We look after vineyards on slopes where tractors slip and the work is still done by hand or on a winch rope.
We need a driverless, radio-controlled carrier that runs on spiked drums and takes loads and implements along the rows.

1. Climb and descend a 70% grade (35 degrees) with 100 kg of payload and no rope.
2. Reach 1 m/s on easy ground, and at least 0.8 m/s up the steepest rows.
3. Be at most 1.9 m wide, 2.8 m long and 1.1 m high. Empty mass: 400 kg, for our trailer.
4. Turn on a centre-line radius of 4 m. Keep every drum on the ground where the ground under front and rear differs by 8 degrees sideways.
5. Carry loads no higher than 550 mm above the ground. Our implements have two upright spigots, 44.45 mm square, 120 mm long and 1,226 mm apart, each cross-drilled for an M10 bolt 20 mm below its shoulder. An implement's centre of mass may lie 400 mm from them. Implements use 12 V.
6. Work for an hour at full load, and be ready again within minutes beside the track, far from mains power.
7. Stop, and hold on the slope, at any loss of signal or power. Emergency stops must be in reach from both sides.
8. Let us winch a dead machine out, and lift it and lash it down safely.
9. Let us replace worn or broken spikes singly with hand tools. Don't scar paved tracks. Carry 10 kg of hand tools.
10. Stand rain, mud, dust and hot summer days.
11. We expect to buy two a year. This is a premium machine: safe work on the slope comes before price.

**Design reasoning**

**What the slope asks of each drum**

I size the drive first. I expect the machine to come out heavier than the 400 kg asked, so I take 560 kg loaded. On 35 degrees the pull along the slope is 560 × 9.81 × sin 35° = 3,150 N. At 370 mm, the radius over the spikes, that is 1,170 N m for the whole vehicle. Rolling resistance at a tenth of the ground load adds 170 N m. The lower axle carries about three quarters of the weight, so each of its drums needs 0.75 × 1,340 / 2 = 500 N m.

The pull is 0.7 of the load on the ground, more than I would trust to rubber on wet grass. The spikes must provide that grip.

**Power inside the drums**

One engine between the axles would sit above or in place of the low load frame, and its pressure hoses would have to cross the hinge. Batteries would run for the hour but could not be recharged in minutes beside a track. I give each axle its own 4.8 kW petrol engine inside its drums, with the crankshaft about 350 mm above the ground. The engines are rated for 45 degrees of tilt.

Each engine drives a tandem pump, with a closed circuit for each drum, so that a slipping drum can't take the other's oil. A 315 cm³ orbital motor gives 315 cm³ × 120 bar / 2π × 0.85 = 510 N m, and 640 N m at the 150 bar relief setting. Ten litres a minute turn it at 32 rpm. The controller limits each axle to 3.2 kW of oil, so at 510 N m the drums turn at 25 rpm.

Each motor has a spring-applied brake that holds 800 N m. One axle's two brakes would need 1,170 / 2 = 585 N m each to hold the loaded machine on the slope.

**A frame that folds by itself**

Skid steering would tear the turf at every turn. A steering cylinder would need its own valve and hoses. The drums can already fold the frame by turning at different speeds, so the central joint is passive: ±30 degrees of steering on two 35 mm pins, and ±10 degrees of roll on a 60 mm journal, all in greased bronze bushes.

The hard case is both drums of an axle stalling against the steering stop. With the spikes half sunk each pushes 640 / 0.342 = 1,870 N, and 881 mm between drum middles makes that 1,650 N m. The stop's lever is only about 37 mm, so it takes some 45 kN on 290 mm², or 155 MPa. It is 19 mm S355 plate. The backbones, 101.6 mm square tube with 3 mm walls, see 1,650,000 / 33,800 = 49 MPa at their cable holes from the same moment.

**Drums that come off like wheels**

A drum has 126 spikes in seven rings. A spike on a plain cylinder would rock on the curve, so each stands on a pressed boss 15 mm high with a flat top. No press here embosses a closed shell. I press six segments a drum from 3.42 mm aluminium 5083 (the program lists it as 5052, the nearest stock grade), annealed between two strokes, and weld them along seams that wind between the bosses. Two machines a year need 48 segments, all from the same dies.

The spikes are turned polyamide, 47 mm across and 55 mm high, which should spare paved tracks. An M8 screw from inside clamps the shell against a steel insert in each spike, so no plastic lies in the joint.

The motor shaft shouldn't carry the vehicle. A hollow spindle in 42CrMo4 takes the hub on two 50 mm tapered roller bearings. The drum's middle lies 308 mm inboard of the outer bearing, and the bearings are 74 mm apart, so a drum load of 2.2 kN puts about 9 kN on the inner one, which is modest for its size. Torque passes through a splined half shaft with a 29 mm waist: 16 × 640,000 / (π × 29³) = 134 MPa. Five M10 bolts hold the drum. With them out it slides off, and the bearings stay shut.

**Frame, load and box**

The frame is sawn square tube and laser-cut S355 plate, welded and coated. Nothing in it needs tooling of its own. In each axle a web ties the backbone to two longerons, so that the thin cheeks carry load only in their own plane.

The rails' tops lie 471 mm above the ground. The implement sockets are 50.8 mm tube with 3 mm walls, whose 44.8 mm bore leaves your spigots 0.35 mm of play. With half the payload on each, 400 mm away and doubled for bumps, a socket bends at no more than 392,000 / 6,590 = 60 MPa, at its bolt hole.

The electrics need a dry place outside the drums. They sit in an aluminium box over the rear axle, with its floor 41 mm above the spike tips. It is the highest thing on the machine, and I accept it because it is light. A cross frame behind the front drums carries the tool rail and an emergency stop on each side. Two more stops sit at the box's rear corners.

**Air, oil and cables**

The end plates' vents feed the engine's fan. A baffle and a hood keep its hot discharge apart, and that leaves through the cheeks' windows. Oil and fuel tanks, filter and cooler stand on a tray under each backbone, in open air.

All hoses and cables enter the drums through the fixed centre, so there are no slip rings or rotary unions. The loom runs inside the backbones and crosses the hinge in a loop underneath, clear of the load. A two-channel safety relay cuts pumps, brake valves and engines together.

**Assembly and service**

The two axle frames are welded and coated first. Then come engines, motors, hubs, pumps and tanks. The joint is bolted between the halves with eight M12 screws a side, the box and front fittings follow, and the drums go on last. For lifting and transport, a link and three ball lock pins lock steering and roll.

**Check against the brief**

- Climb: missed at the rated torque. With the load on the rails it is 510 N m against 500, a margin of only 2%, but fuel, oil and tools, about 25 kg, raise the 500 to some 525 N m. An implement hung far back asks still more of the lower drums, and both draw on the 640 N m peak. Unless motors and pumps prove fit to bear that for a whole row, larger motors must go in. Grip, and holding the speed downhill against the engines, are to be tested.
- Speed: met on easy ground, about 1.15 m/s at 32 rpm with the spikes half sunk. Not shown up the steepest rows: 1,360 W a drum / 525 N m × 0.342 m = 0.89 m/s before the motors' leakage, and only 0.73 m/s at peak torque. If the motors' curves leave less than 0.8 m/s, the axles need stronger engines.
- Size: met, 1,668 mm over the hub shafts, 2,540 mm long and 989 mm to the lid knobs.
- Mass: missed. Four drums at 38.5 kg, frames of 135 and 163 kg and a joint head of 7.5 kg make about 460 kg. Two engines and four pressed drums cost that weight. No cheap change saves 60 kg, and a trailer rated for 400 kg must not carry this machine. With some 15 kg of fuel and oil and your 10 kg of tools it travels at about 485 kg. Can you provide a trailer that carries 500 kg before release?
- Turning: met, 900 / tan 15° = 3.36 m. Roll: met, 10 degrees.
- Loading height: met, 471 mm on the rails and 511 mm at the sockets. Spigots: met in spacing, depth and bolt hole. Their play is less than the tube's tolerance, so the sockets' bores must be gauged and dressed. 12 V: missed for all but controls, since the sockets share a 5 A fuse. Before release the implement socket needs a fused feed of its own that any emergency stop, radio stop or lost signal cuts, sized once we know what current your implements draw.
- An hour's work: met by estimate on fuel. Each axle has 3.3 litres, and 4.3 kW burns about 2.3 litres an hour. Some 1.6 kW of that turns to heat, and I still have to check the cooler against it for a hot day. Refuelling within minutes: to be timed.
- Stopping and holding: met on brake torque, 800 N m against some 610 with fuel, oil and tools. The stop chain is to be tested with the drums raised. Emergency stops: met, two at each side.
- Recovery: met toward the rear, where the towing eye is, while battery and radio work; missed toward the front, and either way when battery or radio fails. An electric pump on each axle frees its brakes while a key on the transmitter is held, and six eyes serve for winching, lifting and lashing. One eye bearing all 485 kg sees 4,760 / 140 = 34 MPa; the welds are still to be worked out and proof-loaded. Lifting takes a spreader beam, so that the front sling rises clear of the cross frame. Before release the machine needs a portable 12 V pack with a held key on a long cable, to drive the release pumps and brake valves when the battery is flat or the radio dead. I still have to work out where it plugs in on each axle, as the front junction box has no socket free, and how the emergency stops cut it too. The front axle needs a towing eye by then too, so that a rope can pull from either end. In the rear one's place on its axle it would lie within 40 mm of the receiver's cable, and a rope that tears this cable stops the release pumps, so I still have to find it a clear place. The model still lacks this pack, this eye and the implement socket's own fused feed.
- Spikes: met, changed singly, but only with the drum off, and for the outermost ring with its end plate off too. Paved tracks: to be tested.
- Tools: met. The rail hangs on four bolted lugs. All 10 kg on one end, doubled for bumps, give 196 × 90 / 133 = 133 MPa, and 304 yields at 210.
- Weather: to be tested, above all the box lid between its middle knobs, and the plastic guards near the exhaust on a hot day.
- Price: not costed.

Three weak spots remain. If one spike alone takes the peak torque, I estimate 118 MPa in a shell seam, barely under the 125 MPa at which annealed 5083 yields. A shock on top may leave a dent, and thicker sheet would be the first change. Before release the parts list must name 5083: annealed 5052 may yield at 65 MPa. At full lock the rail frame also comes within about 35 mm of the front spikes, so a caught stone could scrape it: the side rails must start further back. And only the grip of its one screw keeps the feed fuse from turning on the isolator: it needs a stop beside its lug, which the model still lacks.

design.py (build123d, millimetres) builds the pieces and their assembly, and ends with product, the parts list, where each made piece names the folder of its shop programs. Its other words: bodies: what moves as one, the first standing still; joins: how the copies of a body hold; joints: a tree, each at 0 in the pose drawn; holds_by: the pair that keeps a setting, or hand, or load; stops: copies that meet at the end of a range; rolls: how it runs on the floor; cables: drawn only; order: each copy with the way it comes from, and how far; show: about six seconds of the product at work; along: threaded on before the wire is fixed; digs: goes into the ground; carries: the load of its use; yearly: how many are made in a year; spec: the ratings, loads, sizes and flows of such a product; drives: what moves each axis; tools: tool points with their payload. Part 1 of 5:

FILE: design.py
"""Spiked-drum carrier for steep vineyards: two driven axles, each with its engine inside the drums, on a passive central joint."""

import functools
import math

from build123d import *


# ---------------------------------------------------------------- Stock
SHEET_LIGHT, SHEET_THIN, SHEET, SHEET_THICK = 1.52, 1.9, 3.04, 4.76
PLATE_S, PLATE_M, PLATE_L, PLATE_XL, PLATE_XXL = 6.35, 9.53, 12.7, 15.88, 19.05
BEND_R_THIN, BEND_R = 2, 4
TUBE_WALL, TUBE_WALL_HEAVY = 1.9, 3
CLEARANCE = {3: 3.4, 4: 4.5, 5: 5.5, 6: 6.6, 8: 9, 10: 11, 12: 13.5}
PITCH = {3: 0.5, 4: 0.7, 5: 0.8, 6: 1, 8: 1.25, 10: 1.5, 12: 1.75}
TAP_DRILL = {5: 4.2, 6: 5, 8: 6.8, 10: 8.5, 12: 10.2, 14: 12.5}  # M14 has the fine pitch
FINE_PITCH = 1.5
SPACER_D, SPACER_WALL, SPACER_HOLE = 9.525, 1.5, 10  # keep bolts from crushing a tube
WIDE_WASHER_T = 1.6  # ISO 7093, under screws and nuts on plastic
RAMP = 30  # of a waist's flanks to the axis

# ---------------------------------------------------------------- Vehicle
WHEELBASE = 1800
STEER, TWIST = 30, 10  # range of the central joint each way
DRUM_TURNS = (13, 3, 7, 3)  # front left, front right, rear right, rear left

# ---------------------------------------------------------------- Drum (z runs outward from the middle of the axle)
SHELL_R, SHELL_Z, SHELL_END, DRUM_END = 300, 75, 797, 806
SHELL_T = 3.42
SEGMENTS = 6  # pressed with their bosses and butt welded: the shop has no machine that embosses a closed shell
ROOT_GAP = 0.18  # the seams are welded from both sides and dressed flush; one spike that bears the peak torque alone puts 118 MPa into them
SEAM_R, SEAM_STRAIGHT, SEAM_TAIL = 20, 25, (5, 767)  # the seams wind clear of the bosses' feet, and run out between a lip and a screw: offset, from z
RINGS, RING_SPIKES, RING_Z, RING_PITCH = 7, 18, 140, 95
SPIKE_STEP = 360 / RING_SPIKES
STAGGER = SPIKE_STEP / 4
BOSS_H, BOSS_D, BOSS_SLOPE, BOSS_BLEND, BOSS_TOP_R = 15, 57, 45, 10, 11  # punch and die have radii of over two thicknesses
LIP_H, LIP_D, LIP_Z = 11, 28, 801
NOTCH_W, NOTCH_DEPTH, NOTCH_R = 34, 21, 5
SPIKE_D, SPIKE_H, SPIKE_BAND, SPIKE_TIP_R = 47, 55, 3, 6
# Each screw clamps the shell to a steel insert that is keyed into its spike: no plastic lies in the joint, and a spike that breaks off leaves it tight
INSERT_THREAD, INSERT_L, SPIKE_TAPPED, SPIKE_DRILLED = 14, 20, 23, 26
SPIKE_THREAD, SPIKE_SCREW_L, SPIKE_HOLE, SPIKE_WASHER_D, SPIKE_WASHER_T = 8, 16, 8.5, 24, 2
SPIKE_LEAN = 2  # of the lowest row from plumb
AXLE_Z = (SHELL_R + BOSS_H + SPIKE_H - SPIKE_TIP_R) * math.cos(math.radians(SPIKE_LEAN)) + SPIKE_TIP_R
RIM_R = SHELL_R - SHELL_T - 0.1  # the rings are split, and spring out to the bore of the shell that is welded round them
RIM_W, RIM_T, RIM_SPLIT, RIM_HOLE_Z, RIM_SCREW_HOLE = 19.05, 7.94, 1, 12.7, 7  # the split is in degrees
DISC_R = RIM_R - RIM_T - 0.1
END_PLATE_D, END_PLATE_Z = 596, DRUM_END - SHEET_THICK
VENTS = ((18, 238, 35, -7), (15, 168, 25, 0), (12, 105, 16, 13))  # count, radius, diameter, first angle
DISC_Z, DISC_WINDOWS, DISC_WINDOW_R, DISC_WINDOW_D = 668, 6, 184, 152
# A drum comes off whole by its five hub bolts, like a wheel: the end plate lies on the drive flange, and the disc's collar slides on the hub
DISC_BORE, DISC_BOLTS, DISC_BOLT_R, CENTRE_BORE = 135, 6, 75, 55
COLLAR_D, COLLAR_T, COLLAR_LIP, COLLAR_SLEEVE_D, COLLAR_BORE, COLLAR_BUSH_BORE, COLLAR_BUSH_L = 164, 10, 4, 138, 130, 125, 20
CLAMP_RING_D, CLAMP_RING_T, HUB_BOLTS, HUB_BOLT_R, HUB_BOLT_ANGLE, HUB_WASHER_T = 130, 12, 5, 52.5, 35, 2

# ---------------------------------------------------------------- Wheel end, full floating
BEARING_BORE, BEARING_D, BEARING_W, CUP_W = 50, 80, 20, 15.5  # tapered roller bearing 32010
CUP_SEAT, CONE_SEAT = 79.9, 49.98  # the cups turn and are pressed; the cones stand, and slide when the nut sets their play
INNER_BEARING_Z, OUTER_BEARING_Z = 664, 738
TAB_WASHER_T, TAB_W, TAB_R, TAB_SLOT_W, TAB_SLOT_FLOOR = 1.25, 6, 22.5, 6.35, 22  # DIN 5406 MB10, and its slot in the spindle
SEAL_BORE, SEAL_D, SEAL_W, SEAL_Z = 62, 85, 10, 648  # DIN 3760
DRIVE_FLANGE_T, FLANGE_SCREW_TAPPED, FLANGE_SCREW_DRILLED = 8, 14, 17  # two screws keep the flange on, and the bearings shut, when the drum is off
HUB_Z, HUB_END, HUB_D, HUB_SEAT_D, HUB_BORE, HUB_MOUTH, HUB_TAPPED, HUB_DRILLED = 640, END_PLATE_Z - DRIVE_FLANGE_T, 123, COLLAR_BUSH_BORE - 0.15, 70, 86, 22, 26
HUB_WAIST = (98, 672, 770)  # diameter, from, to; its flanks lead the drum's collar on and off
MOTOR_Z, MOTOR_L, MOTOR_FLANGE_T, MOTOR_SHOULDER, MOTOR_TIP = 541, 210, 20, 10, 58
SAE_PILOT, SAE_PILOT_L, SAE_BOLT_R = 82.55, 6, 53.2  # SAE J744 size A
SPINDLE_Z, SPINDLE_END, SPINDLE_FLANGE_D, SPINDLE_D, SPINDLE_ROOM, SPINDLE_BORE = MOTOR_Z + PLATE_L, 774, 132, 66, 52, 40
SHAFT_BODY, SHAFT_Z, SHAFT_END, SHAFT_THREAD = 37.5, 601, 834, 20
SHAFT_WAIST = (29, 656, 770)  # 134 MPa at 640 N m
SPLINES, SPLINE_D, SPLINE_W = 6, 34.8, 8.6  # ISO 500 type 1, 1 3/8 inch; 80 to 100 MPa on the flanks at 640 N m
SPLINE_BORE, SPLINE_GROOVE_D, SPLINE_GROOVE_W = 29.7, 34.92, 8.72
FLUTE_FLOOR, FLUTE_W, RUN_OUT_D, RUN_OUT_L = 12.4, 9.525, 35, 6  # the flutes end round, in a counterbore of the sleeve or flange
SLEEVE_Z, SLEEVE_D, SLEEVE_L = MOTOR_Z + MOTOR_SHOULDER + 0.5, 46, 98.5  # faced to its wheel end, so that it floats by 0.5
FLANGE_BOSS_Z, FLANGE_BOSS_D, FLANGE_PILOT_L, SHAFT_WASHER_D = 776, 55, 12, 46
O_RING_BORE, O_RING_CORD, GROOVE_D, GROOVE_W, GROOVE_Z = 81, 2.5, 82, 3, 785  # squeezed by a fifth
PULSE_TEETH, PULSE_D, PULSE_TOOTH_H, PULSE_BORE, PULSE_SCREW_R = 100, 196, 5, 88, 56
PULSE_WINDOWS, PULSE_WINDOW_R, PULSE_WINDOW_D = 12, 75, 24
SENSOR_ANGLE, SENSOR_GAP, SENSOR_L, SENSOR_Z = 135, 1, 52, HUB_Z - SHEET / 2
BRACKET_R, BRACKET_W, BRACKET_FOOT, BRACKET_SCREWS = 125, 32, 60, (25, 47)

# ---------------------------------------------------------------- Axle core (y toward the joint), hidden in the drums
BACKBONE = 101.6
CHEEK_X, CHEEK_T, CHEEK_R, CHEEK_TAIL = BACKBONE / 2, 2.66, 285, 400
TAIL_SLOT_Y, TAIL_SLOT_L, TAIL_SLOT_W = 290, 170, 38  # welded all round to the backbone's side
WINDOW_R, WINDOW_HALF, WINDOW_SILL = 190, 144, -140  # of the cheeks; the heat shield covers it
LONGERON, LONGERON_AT, LONGERON_BOLTS = 31.75, 163, (-110, -250)
WEB_Y = LONGERON_AT + LONGERON / 2  # the web ties the backbone to two longerons, so that the cheeks are loaded only in their plane
BACKBONE_Y, WEB_GROMMET_Z, WEB_PIPE_HOLE, WEB_VENT_Z = WEB_Y + SHEET_THICK, -100, 38, -42
ARM_ROOT_W, ARM_W = 116, 46  # of the motor plate, on the axle and at the longerons
ARM_SLOT_R, ARM_SLOT_L, ARM_SLOT_W = 165, 80, 22  # in the three arms that carry no sensor
TRAY_Z = -LONGERON_AT + LONGERON / 2
FLOOR_Z = TRAY_Z + SHEET
TRAY_HALF, ENGINE_TRAY, PUMP_TRAY = 168, (-270, -54), (225, 360)  # from x, to x
MOUNT_D, MOUNT_H, ENGINE_X, CRANK_H = 30, 20, -20, 106
ENGINE_FEET, PUMP_FOOT_X = [(x, y) for x in (-60, -150) for y in (-81, 81)], 180  # the fifth mount carries the pump's overhang
CYLINDER_X, SUMP_L, SUMP_W, SUMP_DEPTH, SUMP_PLAY, SCREEN_X = -105, 80, 110, 172, 6, -245
CRANK_Z, CRANK_D, BELL_L, BELL_BOLT_R, BELL_FLANGE_T, PUMP_FLANGE_T = FLOOR_Z + MOUNT_H + CRANK_H, 19.05, 90, 73, 10, 13
BELL_BORE, REGISTER_L = 90, 4  # the crankcase's register centres the bell housing
VALVE_AT, FOOT_SCREWS = (330, -120), ((-15, 10), (15, 10))
# The engine's fan draws from the end plate's vents through the baffle, and blows out through the cheeks' windows
SHIELD_HALF, SHIELD_EAVE, SHIELD_TOP, SHIELD_ROOF_HALF = LONGERON_AT - LONGERON / 2 - SHEET_LIGHT, 186, 222, 110
BAFFLE_X, BAFFLE_HOLE, BAFFLE_NOTCH = ENGINE_X + SCREEN_X - 3, 140, (106, -88)  # the far motor's hoses pass the notches
# With the drum off, the air filter comes out through the baffle and the spark plug through the shield's roof
AIR_LID_AT, AIR_LID_D, AIR_LID_HOLE, SHIELD_PLUG_HOLE = (88, 112), 70, 80, 40
TAIL_PIPE_D, TAIL_PIPE_AT, TAIL_PIPE_LEGS, TAIL_PIPE_R = 25.4, (20, 150, CRANK_Z + 112), (90, 30), 50.8
SPOUT_D, SPOUT_Z, SPOUT_LEAN, SPOUT_REACH = 30, 62, 45, 34  # blows up and aside, away from the grass and the cables; its mouth is cut plumb against rain
EXHAUST_SCREEN_SECTION = [(-8, 254), (-8, 322), (46, 322), (46, 245)]  # stands between the exhaust and every cable, and shades the grass guard beside it
EXHAUST_SCREEN_T, EXHAUST_SCREEN_H, SPOUT_NOTCH = 1.21, 240, 65
PIPE_BRACKET_Y, PIPE_BRACKET_W, PIPE_BRACKET_H = 235, 90, 65  # stands on the backbone, clear of the cheek beside the pipe, so that its grass guard stays cool
# The loom runs inside the backbones and under the joint, so that nothing stands above the rails
LOOM_TOP_AT, LOOM_UNDER_Y, LOOM_LOOP_Z, LOOM_SAG, GROMMET_HOLE, GROMMET_BORE = (-15, 360), 690, -125, 15, 50, 42
SENSOR_THREAD, SENSOR_TAPPED, PRESSURE_SENSOR_L = 14, 14, 45  # ISO 6149 M14 x 1.5

# ---------------------------------------------------------------- Tanks on a tray under each backbone, in the open air between the axles
TANK_TRAY_Y, TANK_TRAY_Z, TANK_TRAY_L, TANK_TRAY_W, TANK_TRAY_H = 540, -160, 900, 112, 40
HANGER_FOOT, HANGER_TOP, HANGER_LAP = 85, 25, 15
OIL_TANK_X, FUEL_TANK_X, FILTER_X, COOLER_X = 215, -310, -110, 410
TANK_L, TANK_W, TANK_H, TANK_LIFT, TANK_FOOT, TANK_BAFFLE_H, FUEL_TANK_H = 220, 101.6, 203.2, 8, 30, 120, 195
TANK_SCREWS = [(x, y) for x in (-131, 131) for y in (-42, 42)]
RETURN_X, RETURN_H, SUCTION_H, SPIGOT_HOLE, SPIGOT_L = 50, 75, 39, 16, 30  # the oil comes back under its surface, behind the baffle
TANK_FILLER, FILLER_HOLE, FILLER_THREAD, DRAIN_H, DRAIN_HOLE, DRAIN_THREAD, DRAIN_BOSS_L = (50, 20), 25, 32, 24, 20, 12, 10
RELEASE_PUMP_Y, RELEASE_PUMP_FLANGE_T = 650, 8

# ---------------------------------------------------------------- Central support
BELLY_R, BELLY_FROM, BELLY_ARC, BELLY_SLOT_AT, BELLY_SLOT_L, BELLY_SLOT_W = 283, 6, 104, 26, 80, 25
BELLY_DRAIN_AT = 90  # a second slot, at the lowest point, lets out what leaks
GUARD_D, GUARD_BORE, GUARD_SCREW_R, GUARD_SCREWS = 590, 524, 271, 6
WELD_NUT_HOLE, WELD_NUT_H, WELD_NUT_PILOT = 8, 5, 1  # DIN 929 M6
DECK_W, DECK_Z, DECK_SLOPE, DECK_KNEES, DECK_FRONT, DECK_BACK, DECK_SKIRT = 140, 300, 20, (-53, 130), -266, 250, 180
BEARER_W, BEARER_Y, DECK_SCREW_X = 25.4, (-25, 95), 35
NECK_X, NECK_Y, NECK_THREAD = 20, 172, 32  # the engine's oil filler and dipstick; the sump is pumped out through it
DECK_GLAND_X, DECK_GLAND_Y, DECK_GLAND_THREAD = -28, 215, 16  # for the lamp's lead, plugged on the rear deck
PANEL_Y, PANEL_Z, PANEL_H = -208, -42, 187
STOP_BUTTON_AT, PANEL_SOCKET_AT, PANEL_THREAD, JUNCTION_Z, JUNCTION_SCREWS = (-18, 116), (26, -24), 22, 8, ((8, -28), (8, 4))
RECEIVER_W, RECEIVER_H, RECEIVER_DEPTH, RECEIVER_Z, RECEIVER_CORNER = 156, 155, 70, 277, 16
RECEIVER_EARS = [(x, z) for x in (-86, 86) for z in (-42, 42)]
EAR_T, BOBBIN_L, ANTENNA_L, PLUG_Y = 8, 18, 165, -34
LID_SCREW_AT, SAFETY_PLUG_AT, SAFETY_PLUG_H = 68, (-52, -12), 32
RECEIVER_PLATE_W, RECEIVER_PLATE_TOP, RECEIVER_BOLT_X, RECEIVER_BOLT_Z = 192, 330, 28, 196
LAMP_Y, LAMP_W, LAMP_H, LAMP_DEPTH, LAMP_PIVOT_H, LAMP_LUG_W, STIRRUP_W = 62, 88, 82, 85, 26, 36, 26

# ---------------------------------------------------------------- Central joint (y toward the rear)
JOINT_D, JOINT_BOLTS, JOINT_BOLT_R, JOINT_PILOT = 190, 8, 80, 90
HEAD_D, HEAD_HALF, HEAD_FLAT, JOURNAL_D, JOURNAL_END = 95, 35, 38, 59.95, 145.5
PIN_BORE, PIN_D, PIN_L, PIN_Z, PIN_LOCK_Z, PIN_CROSS_HOLE = 35, 34.97, 59, 1, 20, 8.5
LEG_Z, LEG_R, LEG_W, LEG_BORE = 41.5, 34, 100, 41
NIPPLE_THREAD, LEG_NIPPLE_ANGLE, HOUSING_NIPPLE_Y = 6, 30, 90  # grease nipples DIN 71412
PIN_SEAL, JOURNAL_SEAL = (50, 4.5), (70, 4)  # bore and cord of the O-rings round the bushes' flanges, which keep soil out
HOUSING_Y, HOUSING_D, HOUSING_BORE, HOUSING_FACE, HOUSING_END = 38, 88, 66, 137, 142
FORK_Y, FORK_X, FORK_HALF, FORK_WINDOW_R = 14, 106, 34, 74
FINGER_X, FINGER_NOSE_X, FINGER_Y, FINGER_WING_Y = 70, 50, (15, 44, 108), (36, 52)  # fork and wing together lie within the lock pin's grip
YOKE_Y, STEERING_STOP_X = -65, (8, 34)  # the head's face lands on the stop's slopes when the drums stall against it
KEY_HOLE_D, CAP_D, CAP_SCREW_R, ANGLE_SENSOR_SCREWS = 20, 80, 17, ((-20, -36), (20, -36))
FRONT_END_Y = WHEELBASE / 2 + YOKE_Y - PLATE_XL - PLATE_M
REAR_END_Y = WHEELBASE / 2 - HOUSING_FACE - PLATE_M
# Frame lock for lifting, transport and service. The link pins the middle lug to the rear one, and the third pin goes through a fork and its finger.
# For driving it is stowed as drawn, on the two front lugs.
LOCK_X, LOCK_Y, LOCK_L, LOCK_HOLE, TWIST_LOCK_X = -130, 765, 320, 12.5, 90
LOCK_EYE_R, LOCK_LUG_W, LOCK_LUG_LAP, LOCK_SLOT_W, LOCK_SLOT_DEPTH = 16, 70, 24, 9.525, 42

# ---------------------------------------------------------------- Rail frame
RAIL, RAIL_X, RAIL_BACK, RAIL_RISE = 50.8, 690, 1400, 254
RAIL_FRONT = 740  # ends short of the front drums at full lock
RAIL_TOP_Z = AXLE_Z + (BACKBONE + RAIL) / 2
SOCKET_X, SOCKET_H = 613, 40
SOCKET_L, SOCKET_BOLT_Z = 130, 20  # takes a 44.45 square spigot, held by a cross bolt
EYE_W, EYE_HOLE, EYE_SHANK, EYE_RISE = 50, 28, 62, 22
STOP_EYE_Y, BACK_EYE_X = 900, 450  # four lashing eyes; the front pair keeps a load out of the cross frame's sweep
LIFT_EYE_Y, TOW_EYE_AT = 440, (-310, 60)  # on the front backbone, and behind the rear axle

# ---------------------------------------------------------------- Cross frame behind the front drums
BAR, PORTAL_Y, PORTAL_W, PORTAL_TOP, STRIP_L = 25.4, 500, 1400, 730, 1180
PORTAL_POST_Y, POST_DRAIN_D = PORTAL_Y + BAR + RAIL / 2, 12  # the post is open on top, and drains through the backbone
PORTAL_LEG_H = 40  # clears the side rails by 45 at full lock and full twist
STATION_W, STATION_H, STATION_SCREWS, STATION_LEAD, STATION_HOLE = 68, 54, ((-22, -18), (22, -18)), (0, 20), 16.5
SIDE_STOP_X, SIDE_STOP_Y, SIDE_STOP_DROP = 650, 494, 37  # an emergency stop on each side, struck from beside the track
TOOL_RAIL_D, TOOL_RAIL_WALL, TOOL_RAIL_W, TOOL_RAIL_R, TOOL_RAIL_DROP, TOOL_RAIL_Z = 12.7, 1.5, 1090, 45, 80, 701
LUG_X, LUG_BELOW, LUG_ABOVE, LUG_FOOT_W, LUG_TOP_W = (-455, -120, 120, 455), 27, 23, 50, 30

# ---------------------------------------------------------------- Box over the rear axle (places from the middle of its underside)
BOX_L, BOX_W, BOX_H, BOX_Y, BOX_FLANGE, BOX_SKIRT, LID_LIP = 1284, 274, 195, 1830, 30, 32, 18
BOX_Z = 781  # stones on the spikes pass 40 under the floor
LEDGE_W, GASKET_T, LID_GAP, KNOB_SHOULDER = 40, 3, 2, 12  # the knobs' shoulders let the lid squeeze the foam by a third
KNOB_X, KNOB_Y = (-596, -247, 247, 596), 120
END_SOCKETS = ((-22, 72), (22, 72))
END_SCREWS, EARTH_SCREW = ((-50, 160), (50, 160)), (-50, 37)  # hold the safety relay, and the screens of the sockets' cables
CARRIER_Y, CARRIER_L, CARRIER_BOLT_X, CARRIER_POST_Y, CARRIER_FOOT = 95, 180, 70, 20, (100, 160)  # ends short of the spikes
RIB_W, RIB_L = 30, 266  # lead the carrier's bolts into the box's walls
GLAND_X, GLAND_Z, GLAND_THREAD, ISOLATOR_AT = (0, 40, 80, 120), 50, 25, (-20, 100)
BOX_STOP_X, BOX_STOP_Z = 585, 130  # an emergency stop at each rear corner
RESET_AT = (0, 125)  # on the far end plate, pressed from beside the track
BOX_VENT_AT, VENT_THREAD = (-400, 150), 12  # for the battery
BATTERY_AT, BATTERY_SIZE, BATTERY_BOLT_Y, BATTERY_ROD_L, CRADLE_T = (-282, 0), (181, 77, 167), 52, 200, 5
CONTROLLER_AT, CONTROLLER_SCREWS = (400, 0), [(x, y) for x in (-100, 100) for y in (-68, 68)]
INCLINOMETER_AT, INCLINOMETER_SCREWS = (187, -48), ((0, -22), (0, 22))
BOARD_AT, BOARD_L, BOARD_W, BOARD_T, STANDOFF_L = (150, 66), 110, 76, 1.6, 10
BOARD_HOLES = [(x, y) for x in (-50, 50) for y in (-33, 33)]
BOARD_PLUGS = {"supply": (-42, 0), "relay": (-1, -4), "valves": (45, -10), "logic": (45, 14)}

UP, DOWN, RIGHT, LEFT, BACK, FORWARD = (0, 0, 1), (0, 0, -1), (1, 0, 0), (-1, 0, 0), (0, 1, 0), (0, -1, 0)
ON = (Align.CENTER, Align.CENTER, Align.MIN)
UNDER = (Align.CENTER, Align.CENTER, Align.MAX)


# ================================================================ Sketch and placing helpers
def polar(r, angle):
    return r * math.cos(math.radians(angle)), r * math.sin(math.radians(angle))


def circle_of(r, count, first=0):
    return [polar(r, first + 360 / count * k) for k in range(count)]


def facing(point, direction):
    """A place whose z points along the direction."""
    return Plane(point, z_dir=direction).location


def radial(r, angle, z):
    """A place on a drum whose z points away from the axle."""
    return Rot(0, 0, angle) * Pos(r, 0, z) * Rot(0, 90, 0)


def chamfered(corners):
    """The (r, z) outline of a turned piece from corners (diameter, z) or (diameter, z, chamfer)."""
    points, outline = [Vector(c[0] / 2, c[1]) for c in corners], []
    for k, (corner, p) in enumerate(zip(corners, points)):
        neighbours = points[k - 1], points[(k + 1) % len(points)]
        outline += [p + (q - p).normalized() * corner[2] for q in neighbours] if len(corner) > 2 else [p]
    return [(p.X, p.Y) for p in outline]


def half_section(corners):
    with BuildSketch(Plane.XZ) as section:
        Polygon(*chamfered(corners), align=None)
    return section.sketch


def ring_section(bore, d, z0, z1):
    return half_section([(bore, z0), (d, z0), (d, z1), (bore, z1)])


def waist(d0, d1, d, z0, z1):
    """Corners of a waist that leaves diameter d0 at z0, and is back on d1 at z1."""
    run = 0.5 / math.tan(math.radians(RAMP))
    return [(d0, z0), (d, z0 + (d0 - d) * run), (d, z1 - (d1 - d) * run), (d1, z1)]


def blind_thread(d, tapped, drilled):
    """Half section of a tapped hole that runs from z = 0 along +z and ends in the drill's point."""
    core = TAP_DRILL[d]
    return half_section([(0, 0), (d, 0), (d, tapped), (core, tapped), (core, drilled), (0, drilled + core / 2 / math.tan(math.radians(59)))])


def tube_section(w, h, wall=TUBE_WALL):
    with BuildSketch() as section:
        RectangleRounded(w, h, 2 * wall)
        RectangleRounded(w - 2 * wall, h - 2 * wall, wall, mode=Mode.SUBTRACT)
    return section.sketch


def folded_section(corners, t, bend_r):
    """Section of a folded sheet: the corners run along one face, and the metal lies to their left."""
    face = [Vector(*c) for c in corners]
    left = [Vector(0, 0, 1).cross((b - a).normalized()) for a, b in zip(face, face[1:])]
    sides = list(zip([left[0], *left], [*left, left[-1]]))
    other = [p + (a + b) * (t / (1 + a.dot(b))) for p, (a, b) in zip(face, sides)]
    with BuildSketch() as section:
        Polygon(*face, *reversed(other), align=None)
        for p, q, (a, b) in list(zip(face, other, sides))[1:-1]:
            inside, outside = (q, p) if a.cross(b).Z > 0 else (p, q)
            fillet(section.vertices().sort_by_distance(outside)[0], bend_r + t)
            fillet(section.vertices().sort_by_distance(inside)[0], bend_r)
    return section.sketch


def channel(half, height):
    """The corners of a sheet with both edges folded up, or down."""
    return [(-half, height), (-half, 0), (half, 0), (half, height)]


def holes(d, spots):
    """Round holes in the sketch that is open."""
    with Locations(*spots):
        Circle(d / 2, mode=Mode.SUBTRACT)


def bores(d, places, depth=30):
    """Holes through a wall of the part that is open, each along the z of its place."""
    with Locations(*places):
        Cylinder(d / 2, depth, mode=Mode.SUBTRACT)


def rod(d, start, end, mode=Mode.ADD):
    """A round feature from point to point on the part that is open."""
    run = Vector(end) - Vector(start)
    with Locations(facing(start, run)):
        Cylinder(d / 2, run.length, align=ON, mode=mode)


def block(low, high, mode=Mode.ADD):
    """A square feature from corner to corner on the part that is open."""
    with Locations(low):
        Box(*(Vector(high) - Vector(low)), align=Align.MIN, mode=mode)


def stubs(ports):
    """Hose fittings and sockets: each is (tip, direction, diameter, length)."""
    for tip, direction, d, length in ports.values():
        rod(d, Vector(tip) - Vector(direction) * length, tip)


def hexagon(across_flats):
    with BuildSketch() as section:
        RegularPolygon(across_flats / 2, 6, major_radius=False)
    return section.sketch


# ================================================================ Drum
SEGMENT_ARC = 360 / SEGMENTS
SHELL_L = SHELL_END - SHELL_Z
DISC_SCREW_Z = RING_Z + RING_PITCH * (RINGS - 1.5)
# The inner, middle and outer ring: angle of the first screw, z of the ring's foot, and the way that it points
RIMS = ((STAGGER, SHELL_Z, 1), (0, DISC_SCREW_Z + RIM_HOLE_Z, -1), (-STAGGER, END_PLATE_Z, -1))


def row(ring, reach):
    """Angles of a ring's bosses within reach of a segment's crown."""
    return [a for k in range(-2, 3) if abs(a := SPIKE_STEP * k + (STAGGER if ring % 2 else -STAGGER)) < reach]


def boss_spots(reach=SEGMENT_ARC / 2):
    return [(a, RING_Z - SHELL_Z + RING_PITCH * ring) for ring in range(RINGS) for a in row(ring, reach)]


RIM_SCREW_SPOTS = [(first + SPIKE_STEP * k, z + sense * RIM_HOLE_Z - SHELL_Z) for first, z, sense in RIMS for k in (-1, 0, 1)]


def seam_corners(shift):
    """A seam as (offset round the drum, z): it crosses each ring squarely, midway between two bosses."""
    swing, (tail, tail_z) = SHELL_R * math.sin(math.radians(STAGGER)), SEAM_TAIL
    crossings = [(swing if ring % 2 else -swing, RING_Z + RING_PITCH * ring + side * SEAM_STRAIGHT) for ring in range(-1, RINGS) for side in (-1, 1)]
    corners = [*crossings[1:], (tail, tail_z), (tail, DRUM_END)]
    return [(offset + shift, z - SHELL_Z) for offset, z in corners]


@functools.cache
def shell_skin(depth):
    """The body under a segment's outer face, or under the face that lies depth below it."""
    reach, slope, sunk = SEGMENT_ARC / 2 + SPIKE_STEP / 2, math.radians(BOSS_SLOPE), 7
    lips = [(a, LIP_Z - SHELL_Z) for a in row(RINGS, reach)]
    with BuildPart() as skin:
        with BuildSketch(Plane.XY.offset(-40)):
            Circle(SHELL_R - depth)
            with Locations((SHELL_R, 0)):
                Rectangle(2 * SHELL_R - 200, 2 * SHELL_R, mode=Mode.INTERSECT)
        extrude(amount=SHELL_L + 100)
        for spots, d, h in ((boss_spots(reach), BOSS_D, BOSS_H), (lips, LIP_D, LIP_H)):
            top = d / 2 - depth * math.tan(slope / 2)
            with BuildPart(mode=Mode.PRIVATE) as boss:
                Cone(top + (h + sunk) / math.tan(slope), top, h + sunk, rotation=(0, 0, -90), align=ON)
                fillet(boss.edges().sort_by(Axis.Z)[-1], BOSS_TOP_R - depth)
            with Locations(*[radial(SHELL_R - depth - sunk, a, z) for a, z in spots]):
                add(boss.part)
        fillet(skin.edges().filter_by(GeomType.BSPLINE), BOSS_BLEND + depth)
    return skin.part


def make_shell_segment():
    with BuildPart() as segment:
        with BuildSketch():
            Polygon((0, 0), polar(450, -(SEGMENT_ARC + SPIKE_STEP) / 2), polar(450, (SEGMENT_ARC + SPIKE_STEP) / 2), align=None)
        extrude(amount=SHELL_L)
        add(shell_skin(0), mode=Mode.INTERSECT)
        add(shell_skin(SHELL_T), mode=Mode.SUBTRACT)
        for side in (-1, 1):
            edge, corners = side * SEGMENT_ARC / 2, seam_corners(-side * ROOT_GAP / 2)
            with BuildSketch(Plane(polar(SHELL_R, edge), polar(1, edge + 90), polar(1, edge))):
                with BuildLine():
                    FilletPolyline(*corners, radius=SEAM_R)
                    Polyline(corners[-1], (100 * side, corners[-1][1]), (100 * side, corners[0][1]), corners[0])
                make_face()
            extrude(amount=40, both=True, mode=Mode.SUBTRACT)
        for angle in row(RINGS, SEGMENT_ARC / 2):  # each lip is notched along the stroke of the press
            x, y = polar(SHELL_R + LIP_H / 2, angle)
            half = NOTCH_W / 2 * math.cos(math.radians(angle))
            with BuildSketch(Plane.YZ.offset(x)) as notch:
                Polygon((y - half, SHELL_L + 1), (y, SHELL_L - NOTCH_DEPTH - NOTCH_R / 2), (y + half, SHELL_L + 1), align=None)
                fillet(notch.vertices().sort_by(Axis.Y)[0], NOTCH_R)
            extrude(amount=30, both=True, mode=Mode.SUBTRACT)
        bores(SPIKE_HOLE, [radial(SHELL_R + BOSS_H, a, z) for a, z in boss_spots()], 10)
        bores(RIM_SCREW_HOLE, [radial(SHELL_R, a, z) for a, z in RIM_SCREW_SPOTS], 10)
    return segment.part


def tangent_point(start, centre_z, r):
    """Where the flank of a cone from start (r, z) meets its round tip."""
    dr, dz = start[0], start[1] - centre_z
    x, z = polar(r, math.degrees(math.atan2(dz, dr) + math.acos(r / math.hypot(dr, dz))))
    return x, centre_z + z


def cone_section(d, band, height, tip_r):
    flank = tangent_point((d / 2, band), height - tip_r, tip_r)
    with BuildSketch(Plane.XZ) as section:
        with BuildLine():
            Polyline((0, height), (0, 0), (d / 2, 0), (d / 2, band), flank)
            RadiusArc(flank, (0, height), -tip_r)
        make_face()
    return section.sketch


def make_spike():
    with BuildPart() as spike:
        revolve(cone_section(SPIKE_D, SPIKE_BAND, SPIKE_H, SPIKE_TIP_R), Axis.Z)
        revolve(blind_thread(INSERT_THREAD, SPIKE_TAPPED, SPIKE_DRILLED), Axis.Z, mode=Mode.SUBTRACT)
    return spike.part


RIM_HOLES = [radial(RIM_R, SPIKE_STEP * k, RIM_HOLE_Z) for k in range(RING_SPIKES)]
RIM_START = (SPIKE_STEP + RIM_SPLIT) / 2  # the split lies between two screws


def make_rim_ring():
    with BuildPart() as ring:
        revolve(Rot(0, 0, RIM_START) * ring_section(2 * (RIM_R - RIM_T), 2 * RIM_R, 0, RIM_W), Axis.Z, 360 - RIM_SPLIT)
        bores(6, RIM_HOLES)
    return ring.part


HUB_BOLT_SPOTS = circle_of(HUB_BOLT_R, HUB_BOLTS, HUB_BOLT_ANGLE)
DISC_BOLT_SPOTS = circle_of(DISC_BOLT_R, DISC_BOLTS)
FLANGE_SCREW_SPOTS = circle_of(HUB_BOLT_R, HUB_BOLTS, HUB_BOLT_ANGLE + 180 / HUB_BOLTS)[:3:2]
PULSE_SCREW_SPOTS = circle_of(PULSE_SCREW_R, 3, 30)


def make_end_plate():
    with BuildPart() as plate:
        with BuildSketch():
            Circle(END_PLATE_D / 2)
            holes(CENTRE_BORE, [(0, 0)])
            holes(CLEARANCE[10], HUB_BOLT_SPOTS)
            for count, r, d, first in VENTS:
                holes(d, circle_of(r, count, first))
        extrude(amount=SHEET_THICK)
    return plate.part


def make_drive_disc():
    with BuildPart() as disc:
        with BuildSketch():
            Circle(DISC_R)
            holes(DISC_BORE, [(0, 0)])
            holes(CLEARANCE[6], DISC_BOLT_SPOTS)
            holes(DISC_WINDOW_D, circle_of(DISC_WINDOW_R, DISC_WINDOWS, 30))
        extrude(amount=SHEET_THICK)
    return disc.part


COLLAR = [(COLLAR_BORE, -COLLAR_BUSH_L, 1), (COLLAR_SLEEVE_D, -COLLAR_BUSH_L, 0.5), (COLLAR_SLEEVE_D, -COLLAR_T), (COLLAR_D, -COLLAR_T, 0.5), (COLLAR_D, 0, 0.5), (DISC_BORE - 0.2, 0),
          (DISC_BORE - 0.2, COLLAR_LIP, 0.5), (COLLAR_BUSH_BORE + 1, COLLAR_LIP, 1), (COLLAR_BUSH_BORE + 1, 0), (COLLAR_BORE, 0)]
CLAMP_RING = [(CENTRE_BORE, 0, 1), (CLAMP_RING_D, 0, 0.5), (CLAMP_RING_D, CLAMP_RING_T, 2), (CENTRE_BORE, CLAMP_RING_T, 1)]


def make_disc_collar():
    with BuildPart() as collar:
        revolve(half_section(COLLAR), Axis.Z)
        bores(6, DISC_BOLT_SPOTS)
    return collar.part


def make_clamp_ring():
    with BuildPart() as ring:
        revolve(half_section(CLAMP_RING), Axis.Z)
        bores(CLEARANCE[10], HUB_BOLT_SPOTS)
    return ring.part


# ================================================================ Wheel end
def from_z(z0, corners):
    return [(d, z - z0, *chamfer_size) for d, z, *chamfer_size in corners]


LOCK_NUT_Z = OUTER_BEARING_Z + BEARING_W
HUB = from_z(HUB_Z, [
    (SEAL_D, HUB_Z, 1), (HUB_SEAT_D, HUB_Z, 1), *waist(HUB_SEAT_D, HUB_D, *HUB_WAIST), (HUB_D, HUB_END, 1),
    (HUB_MOUTH, HUB_END, 1), (HUB_MOUTH, LOCK_NUT_Z), (CUP_SEAT, LOCK_NUT_Z, 1), (CUP_SEAT, OUTER_BEARING_Z), (HUB_BORE, OUTER_BEARING_Z, 0.5),
    (HUB_BORE, INNER_BEARING_Z + BEARING_W, 0.5), (CUP_SEAT, INNER_BEARING_Z + BEARING_W), (CUP_SEAT, SEAL_Z + SEAL_W, 1), (SEAL_D, SEAL_Z + SEAL_W)])
SPINDLE = from_z(SPINDLE_Z, [
    (SPINDLE_ROOM, SPINDLE_Z - 3, 0.5), (SAE_PILOT - 0.05, SPINDLE_Z - 3, 0.5), (SAE_PILOT - 0.05, SPINDLE_Z), (SPINDLE_FLANGE_D, SPINDLE_Z, 1),
    (SPINDLE_FLANGE_D, SPINDLE_Z + PLATE_L, 1), (SPINDLE_D, SPINDLE_Z + PLATE_L, 3), (SPINDLE_D, SEAL_Z - 2, 1), (SEAL_BORE, SEAL_Z - 2),
    (SEAL_BORE, INNER_BEARING_Z, 1), (CONE_SEAT, INNER_BEARING_Z), (CONE_SEAT, SPINDLE_END, 1),
    (SPINDLE_BORE, SPINDLE_END, 0.5), (SPINDLE_BORE, SLEEVE_Z + SLEEVE_L + 2), (SPINDLE_ROOM, SLEEVE_Z + SLEEVE_L + 2)])
FLANGE_FACE = DRUM_END + CLAMP_RING_T
SHAFT_RELIEF = (SHAFT_THREAD - 2.4, FLANGE_FACE - 0.5, FLANGE_FACE + 2.5)  # diameter, from, to
HALF_SHAFT = from_z(SHAFT_Z, [
    (0, SHAFT_Z), (SPLINE_D, SHAFT_Z, 1), (SPLINE_D, SLEEVE_Z + SLEEVE_L), (SHAFT_BODY, SLEEVE_Z + SLEEVE_L), *waist(SHAFT_BODY, SHAFT_BODY, *SHAFT_WAIST), (SHAFT_BODY, FLANGE_BOSS_Z),
    (SPLINE_D, FLANGE_BOSS_Z), (SPLINE_D, SHAFT_RELIEF[1], 0.5), (SHAFT_THREAD, SHAFT_RELIEF[1]), (SHAFT_THREAD, SHAFT_END, 1), (0, SHAFT_END)])
# Where the cutter starts, clear of the shaft, and where it stops, short of the shoulder
SHAFT_FLUTES = [(-FLUTE_W, SLEEVE_Z + SLEEVE_L - RUN_OUT_L + 0.5 - SHAFT_Z), (SHAFT_RELIEF[1] + FLUTE_W - SHAFT_Z, FLANGE_BOSS_Z + RUN_OUT_L - 0.5 - SHAFT_Z)]
SLEEVE = [(RUN_OUT_D, 0, 0.3), (SLEEVE_D, 0, 1), (SLEEVE_D, SLEEVE_L, 1), (RUN_OUT_D, SLEEVE_L, 0.3), (RUN_OUT_D, SLEEVE_L - RUN_OUT_L),
          (SPLINE_BORE, SLEEVE_L - RUN_OUT_L, 0.5), (SPLINE_BORE, RUN_OUT_L, 0.5), (RUN_OUT_D, RUN_OUT_L)]
DRIVE_FLANGE = from_z(HUB_END, [
    (RUN_OUT_D, FLANGE_BOSS_Z, 0.3), (FLANGE_BOSS_D, FLANGE_BOSS_Z, 1), (FLANGE_BOSS_D, HUB_END - FLANGE_PILOT_L), (HUB_MOUTH - 0.05, HUB_END - FLANGE_PILOT_L, 1),
    (HUB_MOUTH - 0.05, HUB_END), (HUB_D, HUB_END, 0.5), (HUB_D, END_PLATE_Z, 1), (CENTRE_BORE - 0.3, END_PLATE_Z), (CENTRE_BORE - 0.3, FLANGE_FACE, 2), (SPLINE_BORE, FLANGE_FACE, 0.5),
    (SPLINE_BORE, FLANGE_BOSS_Z + RUN_OUT_L, 0.5), (RUN_OUT_D, FLANGE_BOSS_Z + RUN_OUT_L)])
TAB_SLOT = (SPINDLE_END + TAB_SLOT_W - SPINDLE_Z, LOCK_NUT_Z - 1 - SPINDLE_Z)
MOTOR_BOLT_SPOTS = circle_of(SAE_BOLT_R, 4)
PULSE_TAPPED, PULSE_DRILLED = 11, 14
FLANGE_SINK_D = 13.5  # for ISO 10642 M6


def make_hub():
    with BuildPart() as hub:
        revolve(half_section(HUB), Axis.Z)
        for spots, sizes in ((HUB_BOLT_SPOTS, (10, HUB_TAPPED, HUB_DRILLED)), (FLANGE_SCREW_SPOTS, (6, FLANGE_SCREW_TAPPED, FLANGE_SCREW_DRILLED))):
            for x, y in spots:
                place = facing((x, y, HUB_END - HUB_Z), DOWN)
                revolve(place * blind_thread(*sizes), Axis(place), mode=Mode.SUBTRACT)
        for spot in PULSE_SCREW_SPOTS:
            revolve(Pos(spot) * blind_thread(5, PULSE_TAPPED, PULSE_DRILLED), Axis(spot, UP), mode=Mode.SUBTRACT)
    return hub.part


def make_spindle():
    with BuildPart() as spindle:
        revolve(half_section(SPINDLE), Axis.Z)
        bores(CLEARANCE[12], MOTOR_BOLT_SPOTS)
        with BuildSketch(radial(TAB_SLOT_FLOOR, 0, sum(TAB_SLOT) / 2)):
            SlotCenterToCenter(TAB_SLOT[0] - TAB_SLOT[1], TAB_SLOT_W)
        extrude(amount=5, mode=Mode.SUBTRACT)
    return spindle.part


SPLINE_ANGLES = [360 / SPLINES * k for k in range(SPLINES)]
FLUTE_Y = (SPLINE_W + FLUTE_W) / 2


def flutes(z0, z1):
    """What an end mill takes out on both sides of each spline."""
    with BuildPart() as cuts:
        with BuildSketch(*[radial(FLUTE_FLOOR, angle, (z0 + z1) / 2) for angle in SPLINE_ANGLES]):
            with Locations((0, -FLUTE_Y), (0, FLUTE_Y)):
                SlotCenterToCenter(abs(z1 - z0), FLUTE_W)
        extrude(amount=SPLINE_D / 2 - FLUTE_FLOOR + 1)
    return cuts.part


def spline_grooves():
    with BuildSketch() as section:
        with PolarLocations(0, SPLINES):
            Rectangle(SPLINE_GROOVE_D / 2, SPLINE_GROOVE_W, align=(Align.MIN, Align.CENTER))
    return section.sketch


def make_half_shaft():
    with BuildPart() as shaft:
        revolve(half_section(HALF_SHAFT), Axis.Z)
        revolve(ring_section(SHAFT_RELIEF[0], SHAFT_THREAD + 1, SHAFT_RELIEF[1] - SHAFT_Z, SHAFT_RELIEF[2] - SHAFT_Z), Axis.Z, mode=Mode.SUBTRACT)
        for run in SHAFT_FLUTES:
            add(flutes(*run), mode=Mode.SUBTRACT)
    return shaft.part


def make_coupling_sleeve():
    with BuildPart() as sleeve:
        revolve(half_section(SLEEVE), Axis.Z)
        extrude(spline_grooves(), SLEEVE_L, mode=Mode.SUBTRACT)
    return sleeve.part


def make_drive_flange():
    with BuildPart() as flange:
        revolve(half_section(DRIVE_FLANGE), Axis.Z)
        revolve(ring_section(GROOVE_D, HUB_MOUTH, GROOVE_Z - HUB_END, GROOVE_Z + GROOVE_W - HUB_END), Axis.Z, mode=Mode.SUBTRACT)
        extrude(Pos(0, 0, FLANGE_FACE - HUB_END) * spline_grooves(), FLANGE_BOSS_Z - FLANGE_FACE, mode=Mode.SUBTRACT)
        bores(CLEARANCE[10], HUB_BOLT_SPOTS)
        with Locations(*[(*spot, DRIVE_FLANGE_T) for spot in FLANGE_SCREW_SPOTS]):
            CounterSinkHole(CLEARANCE[6] / 2, FLANGE_SINK_D / 2, DRIVE_FLANGE_T, 90)
    return flange.part


def make_shaft_washer():
    with BuildPart() as washer:  # covers the splines; it and its nut are bedded in sealant
        with BuildSketch():
            Circle(SHAFT_WASHER_D / 2)
            holes(SHAFT_THREAD + 0.6, [(0, 0)])
        extrude(amount=SHEET)
    return washer.part


def make_pulse_ring():
    with BuildPart() as ring:
        with BuildSketch():
            Circle(PULSE_D / 2)
            with PolarLocations(PULSE_D / 2, PULSE_TEETH):
                Rectangle(2 * PULSE_TOOTH_H, SHEET, mode=Mode.SUBTRACT)
            holes(PULSE_BORE, [(0, 0)])
            holes(CLEARANCE[5], PULSE_SCREW_SPOTS)
            holes(PULSE_WINDOW_D, circle_of(PULSE_WINDOW_R, PULSE_WINDOWS, 180 / PULSE_WINDOWS))
        extrude(amount=SHEET)
    return ring.part


BRACKET_SECTION = [(0, SENSOR_Z - SPINDLE_Z + 14), (0, 0), (BRACKET_FOOT, 0)]


def make_sensor_bracket():
    with BuildPart() as bracket:
        extrude(Plane.XZ * folded_section(BRACKET_SECTION, SHEET, BEND_R), BRACKET_W / 2, both=True)
        bores(CLEARANCE[6], [(x, 0) for x in BRACKET_SCREWS])
        bores(12.5, [facing((0, 0, SENSOR_Z - SPINDLE_Z), RIGHT)])
    return bracket.part


# ================================================================ Axle core
LONGERON_SPOTS = [(y, z) for z in (LONGERON_AT, -LONGERON_AT) for y in (-LONGERON_AT, LONGERON_AT)]
BRACKET_SCREW_SPOTS = [polar(BRACKET_R + x, SENSOR_ANGLE) for x in BRACKET_SCREWS]
TIE_HOLE_SPOTS = circle_of(105, 4, 45)  # for cable ties
GUARD_SCREW_SPOTS = circle_of(GUARD_SCREW_R, GUARD_SCREWS, 30)
DECK_SCREW_SPOTS = [(x, y) for y in BEARER_Y for x in (-DECK_SCREW_X, DECK_SCREW_X)]


def deck_z(y):
    """Height of the deck's underside above the axle."""
    return DECK_Z - max(DECK_KNEES[0] - y, y - DECK_KNEES[1], 0) * math.tan(math.radians(DECK_SLOPE))


def make_motor_plate():
    reach = LONGERON_AT * math.sqrt(2)
    edge = [(reach, ARM_W / 2), (0, ARM_ROOT_W / 2), (-reach, ARM_W / 2)]
    with BuildPart() as plate:
        with BuildSketch() as outline:
            for angle in (45, -45):
                Polygon(*edge, *[(-x, -y) for x, y in edge], rotation=angle, align=None)
            fillet(outline.vertices().filter_by(lambda v: Vector(v).length < ARM_ROOT_W), 40)
            with Locations(*LONGERON_SPOTS):
                RectangleRounded(ARM_W, ARM_W, 12)
            holes(SAE_PILOT, [(0, 0)])
            holes(CLEARANCE[12], MOTOR_BOLT_SPOTS)
            holes(6, BRACKET_SCREW_SPOTS)
            holes(CLEARANCE[8], TIE_HOLE_SPOTS)
            with PolarLocations(ARM_SLOT_R, 3, SENSOR_ANGLE + 90, 270):
                SlotOverall(ARM_SLOT_L, ARM_SLOT_W, mode=Mode.SUBTRACT)
        extrude(amount=PLATE_L)
    return plate.part


def make_cheek():
    front, back = DECK_FRONT + 10, DECK_BACK - 10
    with BuildPart() as cheek:
        with BuildSketch(mode=Mode.PRIVATE) as window:
            Circle(WINDOW_R)
            with Locations((0, WINDOW_SILL)):
                Rectangle(2 * WINDOW_HALF, 2 * WINDOW_R, align=(Align.CENTER, Align.MIN), mode=Mode.INTERSECT)
            fillet(window.vertices(), 20)
        with BuildSketch() as outline:
            Polygon((front, 0), (back, 0), *[(y, deck_z(y)) for y in (back, *reversed(DECK_KNEES), front)], align=None)
            fillet(outline.vertices().filter_by(lambda v: v.Y > 0), 10)
            Circle(CHEEK_R)
            Polygon((back, -130), (CHEEK_TAIL, -BACKBONE / 3), (CHEEK_TAIL, BACKBONE / 3), (back, 130), align=None)
            add(window.sketch, mode=Mode.SUBTRACT)
            with Locations(*LONGERON_SPOTS):
                RectangleRounded(LONGERON + 0.4, LONGERON + 0.4, 2 * TUBE_WALL_HEAVY, mode=Mode.SUBTRACT)
            holes(WELD_NUT_HOLE, GUARD_SCREW_SPOTS)
            with Locations((TAIL_SLOT_Y, 0)):
                SlotOverall(TAIL_SLOT_L, TAIL_SLOT_W, mode=Mode.SUBTRACT)
        extrude(amount=CHEEK_T)
    return cheek.part


def make_core_web():
    with BuildPart() as web:
        with BuildSketch():
            Rectangle(BACKBONE, 2 * WEB_Y)
            holes(GROMMET_HOLE, [(0, WEB_GROMMET_Z)])
            holes(WEB_PIPE_HOLE, [TAIL_PIPE_AT[::2]])
            holes(8, [(0, WEB_VENT_Z)])  # vents and drains the backbone
        extrude(amount=SHEET_THICK)
    return web.part


def make_tube(w, h, length, wall=TUBE_WALL, cross_holes=()):
    """A sawn tube along z about its middle; cross holes run along y, and take a spacer from +y."""
    with BuildPart() as tube:
        extrude(tube_section(w, h, wall), length / 2, both=True)
        if cross_holes:
            bores(CLEARANCE[6], [facing((0, 0, z), BACK) for z in cross_holes], 2 * h)
            bores(SPACER_HOLE, [facing((0, h / 2, z), BACK) for z in cross_holes], h)
    return tube.part

def make_spacer(tube_h, wall):
    with BuildPart() as spacer:
        revolve(ring_section(SPACER_D - 2 * SPACER_WALL, SPACER_D, wall - tube_h, 0), Axis.Z)
    return spacer.part


def make_long_spacer():
    return make_spacer(LONGERON, TUBE_WALL_HEAVY)


def make_short_spacer():
    return make_spacer(BAR, TUBE_WALL)


def both_ways(values):
    return [s * v for s in (-1, 1) for v in values]


CROSS_MEMBER_L = 2 * RAIL_X - RAIL
PORTAL_POST_L = PORTAL_TOP - AXLE_Z - BACKBONE / 2
CARRIER_POST_L = BOX_Z - BAR - (AXLE_Z + DECK_Z + SHEET + PLATE_S)
# width, height, length, wall, cross holes
TUBES = {
    "Upper longeron": (LONGERON, LONGERON, 2 * MOTOR_Z, TUBE_WALL_HEAVY, LONGERON_BOLTS),
    "Lower longeron": (LONGERON, LONGERON, 2 * MOTOR_Z, TUBE_WALL_HEAVY, ()),
    "Front backbone": (BACKBONE, BACKBONE, FRONT_END_Y - BACKBONE_Y, TUBE_WALL_HEAVY, ()),
    "Rear backbone": (BACKBONE, BACKBONE, REAR_END_Y - BACKBONE_Y, TUBE_WALL_HEAVY, ()),
    "Cross member": (RAIL, RAIL, CROSS_MEMBER_L, TUBE_WALL, ()),
    "Centre post": (RAIL, RAIL, RAIL_RISE - RAIL - BACKBONE, TUBE_WALL, ()),
    "Implement socket": (RAIL, RAIL, SOCKET_L, TUBE_WALL_HEAVY, ()),
    "Portal post": (RAIL, RAIL, PORTAL_POST_L, TUBE_WALL, ()),
    "Portal top bar": (BAR, BAR, PORTAL_W, TUBE_WALL, LUG_X),
    "Portal low bar": (BAR, BAR, PORTAL_W, TUBE_WALL, ()),
    "Portal leg": (RAIL, BAR, PORTAL_LEG_H, TUBE_WALL, ()),
    "Carrier post": (RAIL, RAIL, CARRIER_POST_L, TUBE_WALL, ()),
    "Carrier spine": (RAIL, BAR, 2 * CARRIER_Y - BAR, TUBE_WALL, ()),
    "Carrier rail": (BAR, BAR, CARRIER_L, TUBE_WALL, both_ways([CARRIER_BOLT_X])),
}


def make_upper_longeron():
    return make_tube(*TUBES["Upper longeron"])


def make_lower_longeron():
    return make_tube(*TUBES["Lower longeron"])


def loom_holes(name):
    """The loom's holes in a backbone, on top and underneath, as places that face outward; the tube's -y is up."""
    middle = BACKBONE_Y + TUBES[name][2] / 2
    return [facing((LOOM_TOP_AT[0], -BACKBONE / 2, LOOM_TOP_AT[1] - middle), FORWARD), facing((0, BACKBONE / 2, LOOM_UNDER_Y - middle), BACK)]


def make_backbone(name):
    with BuildPart() as backbone:
        add(make_tube(*TUBES[name]))
        bores(GROMMET_HOLE, loom_holes(name), 10)
    return backbone.part


POST_DRAIN_AT = (0, -BACKBONE / 2, PORTAL_POST_Y - (BACKBONE_Y + FRONT_END_Y) / 2)


def make_front_backbone():
    with BuildPart() as backbone:
        add(make_backbone("Front backbone"))
        bores(POST_DRAIN_D, [facing(POST_DRAIN_AT, FORWARD)], 10)
    return backbone.part


def make_rear_backbone():
    return make_backbone("Rear backbone")


def make_belly_guard():
    with BuildPart() as guard:
        revolve(ring_section(2 * (BELLY_R - SHEET), 2 * BELLY_R, -CHEEK_X, CHEEK_X), Axis.Z, BELLY_ARC)
        with BuildSketch(*[radial(BELLY_R, at - BELLY_FROM, 0) for at in (BELLY_SLOT_AT, BELLY_DRAIN_AT)]):
            SlotOverall(BELLY_SLOT_L, BELLY_SLOT_W)
        extrude(amount=10, both=True, mode=Mode.SUBTRACT)
    return guard.part


JUNCTION_SCREW_SPOTS = [(x, JUNCTION_Z + z) for x, z in JUNCTION_SCREWS]


def make_switch_panel():
    with BuildPart() as panel:
        with BuildSketch():
            with Locations((0, PANEL_Z + PANEL_H / 2)):
                Rectangle(BACKBONE, PANEL_H)
            holes(PANEL_THREAD + 0.5, [STOP_BUTTON_AT, PANEL_SOCKET_AT])
            holes(CLEARANCE[6], JUNCTION_SCREW_SPOTS)
        extrude(amount=SHEET)
    return panel.part


def make_deck_bearer():
    with BuildPart() as bearer:
        with BuildSketch():
            Rectangle(BACKBONE, BEARER_W)
            holes(8, [(x, 0) for x in both_ways([DECK_SCREW_X])])
        extrude(amount=PLATE_M)
    return bearer.part


MOUNT_SPOTS = [(ENGINE_X + x, y) for x, y in ENGINE_FEET]
PUMP_MOUNT_SPOT = (ENGINE_X + BELL_L + PUMP_FOOT_X, 0)
VALVE_SCREW_SPOTS = [(VALVE_AT[0] + x, VALVE_AT[1] + y) for x, y in FOOT_SCREWS]


def make_engine_tray():
    x0, x1 = ENGINE_TRAY
    with BuildPart() as tray:
        with BuildSketch():
            with Locations(((x0 + x1) / 2, 0)):
                RectangleRounded(x1 - x0, 2 * TRAY_HALF, 6)
            with Locations((ENGINE_X + CYLINDER_X, 0)):
                RectangleRounded(SUMP_L + 2 * SUMP_PLAY, SUMP_W + 2 * SUMP_PLAY, 12, mode=Mode.SUBTRACT)
            holes(CLEARANCE[8], MOUNT_SPOTS)
        extrude(amount=SHEET)
    return tray.part


def make_pump_tray():
    x0, x1 = PUMP_TRAY
    with BuildPart() as tray:
        with BuildSketch():
            with Locations(((x0 + x1) / 2, 0)):
                RectangleRounded(x1 - x0, 2 * TRAY_HALF, 6)
            with Locations((x1, TRAY_HALF)):
                RectangleRounded(110, 480, 25, mode=Mode.SUBTRACT)
            holes(CLEARANCE[6], VALVE_SCREW_SPOTS)
            holes(CLEARANCE[8], [PUMP_MOUNT_SPOT])
        extrude(amount=SHEET)
    return tray.part


PIPE_CORNER, PIPE_TOP = (leg + TAIL_PIPE_R for leg in TAIL_PIPE_LEGS)


def make_tail_pipe():
    with BuildPart() as pipe:
        with BuildLine(Plane.YZ):
            FilletPolyline((0, 0), (PIPE_CORNER, 0), (PIPE_CORNER, PIPE_TOP), radius=TAIL_PIPE_R)
        with BuildSketch(Plane.XZ):
            Circle(TAIL_PIPE_D / 2)
            Circle(TAIL_PIPE_D / 2 - TUBE_WALL, mode=Mode.SUBTRACT)
        sweep()
    return pipe.part


def make_pipe_bracket():
    with BuildPart() as bracket:
        with BuildSketch():
            with Locations((-CHEEK_X, BACKBONE / 2)):
                Rectangle(PIPE_BRACKET_W, PIPE_BRACKET_H, align=Align.MIN)
            holes(TAIL_PIPE_D + 0.3, [TAIL_PIPE_AT[::2]])
        extrude(amount=SHEET)
    return bracket.part


def make_exhaust_screen():
    x, y = EXHAUST_SCREEN_SECTION[-1]
    with BuildPart() as screen:
        extrude(folded_section(EXHAUST_SCREEN_SECTION, EXHAUST_SCREEN_T, BEND_R_THIN), EXHAUST_SCREEN_H / 2, both=True)
        with BuildSketch(Plane.YZ.offset(x)):
            with Locations((y, EXHAUST_SCREEN_H / 2)):
                RectangleRounded(2 * SPOUT_NOTCH, 2 * SPOUT_NOTCH, 6)  # the spout passes over this leg
        extrude(amount=EXHAUST_SCREEN_T, mode=Mode.SUBTRACT)
    return screen.part


JOINT_BOLT_SPOTS = circle_of(JOINT_BOLT_R, JOINT_BOLTS, 180 / JOINT_BOLTS)


def make_backbone_flange():
    with BuildPart() as flange:
        with BuildSketch():
            Circle(JOINT_D / 2)
            holes(JOINT_PILOT + 0.3, [(0, 0)])
            holes(CLEARANCE[12], JOINT_BOLT_SPOTS)
        extrude(amount=PLATE_M)
    return flange.part


def make_grass_guard():
    with BuildPart() as guard:
        with BuildSketch():
            Circle(GUARD_D / 2)
            holes(GUARD_BORE, [(0, 0)])
            holes(CLEARANCE[6], GUARD_SCREW_SPOTS)
        extrude(amount=PLATE_L)
    return guard.part


NECK_PLACE, DECK_GLAND_PLACE = (Pos(x, y, deck_z(y) - DECK_Z) * Rot(-DECK_SLOPE, 0, 0) for x, y in ((NECK_X, NECK_Y), (DECK_GLAND_X, DECK_GLAND_Y)))
DECK_SECTION = [(DECK_FRONT, DECK_SKIRT - DECK_Z), *[(y, deck_z(y) - DECK_Z) for y in (DECK_FRONT, *DECK_KNEES, DECK_BACK)]]


def make_deck():
    with BuildPart() as deck:
        extrude(Plane.YZ * folded_section(DECK_SECTION, SHEET, BEND_R), DECK_W / 2, both=True)
        bores(CLEARANCE[8], [*DECK_SCREW_SPOTS, (0, LAMP_Y)])
        bores(CLEARANCE[6], [facing((x, DECK_FRONT, RECEIVER_BOLT_Z - DECK_Z), BACK) for x in both_ways([RECEIVER_BOLT_X])], 10)
        bores(NECK_THREAD + 0.5, [NECK_PLACE], 10)
        bores(DECK_GLAND_THREAD + 0.5, [DECK_GLAND_PLACE], 10)
    return deck.part


SHIELD_L, SHIELD_X = ENGINE_TRAY[1] - BAFFLE_X, (ENGINE_TRAY[1] + BAFFLE_X) / 2
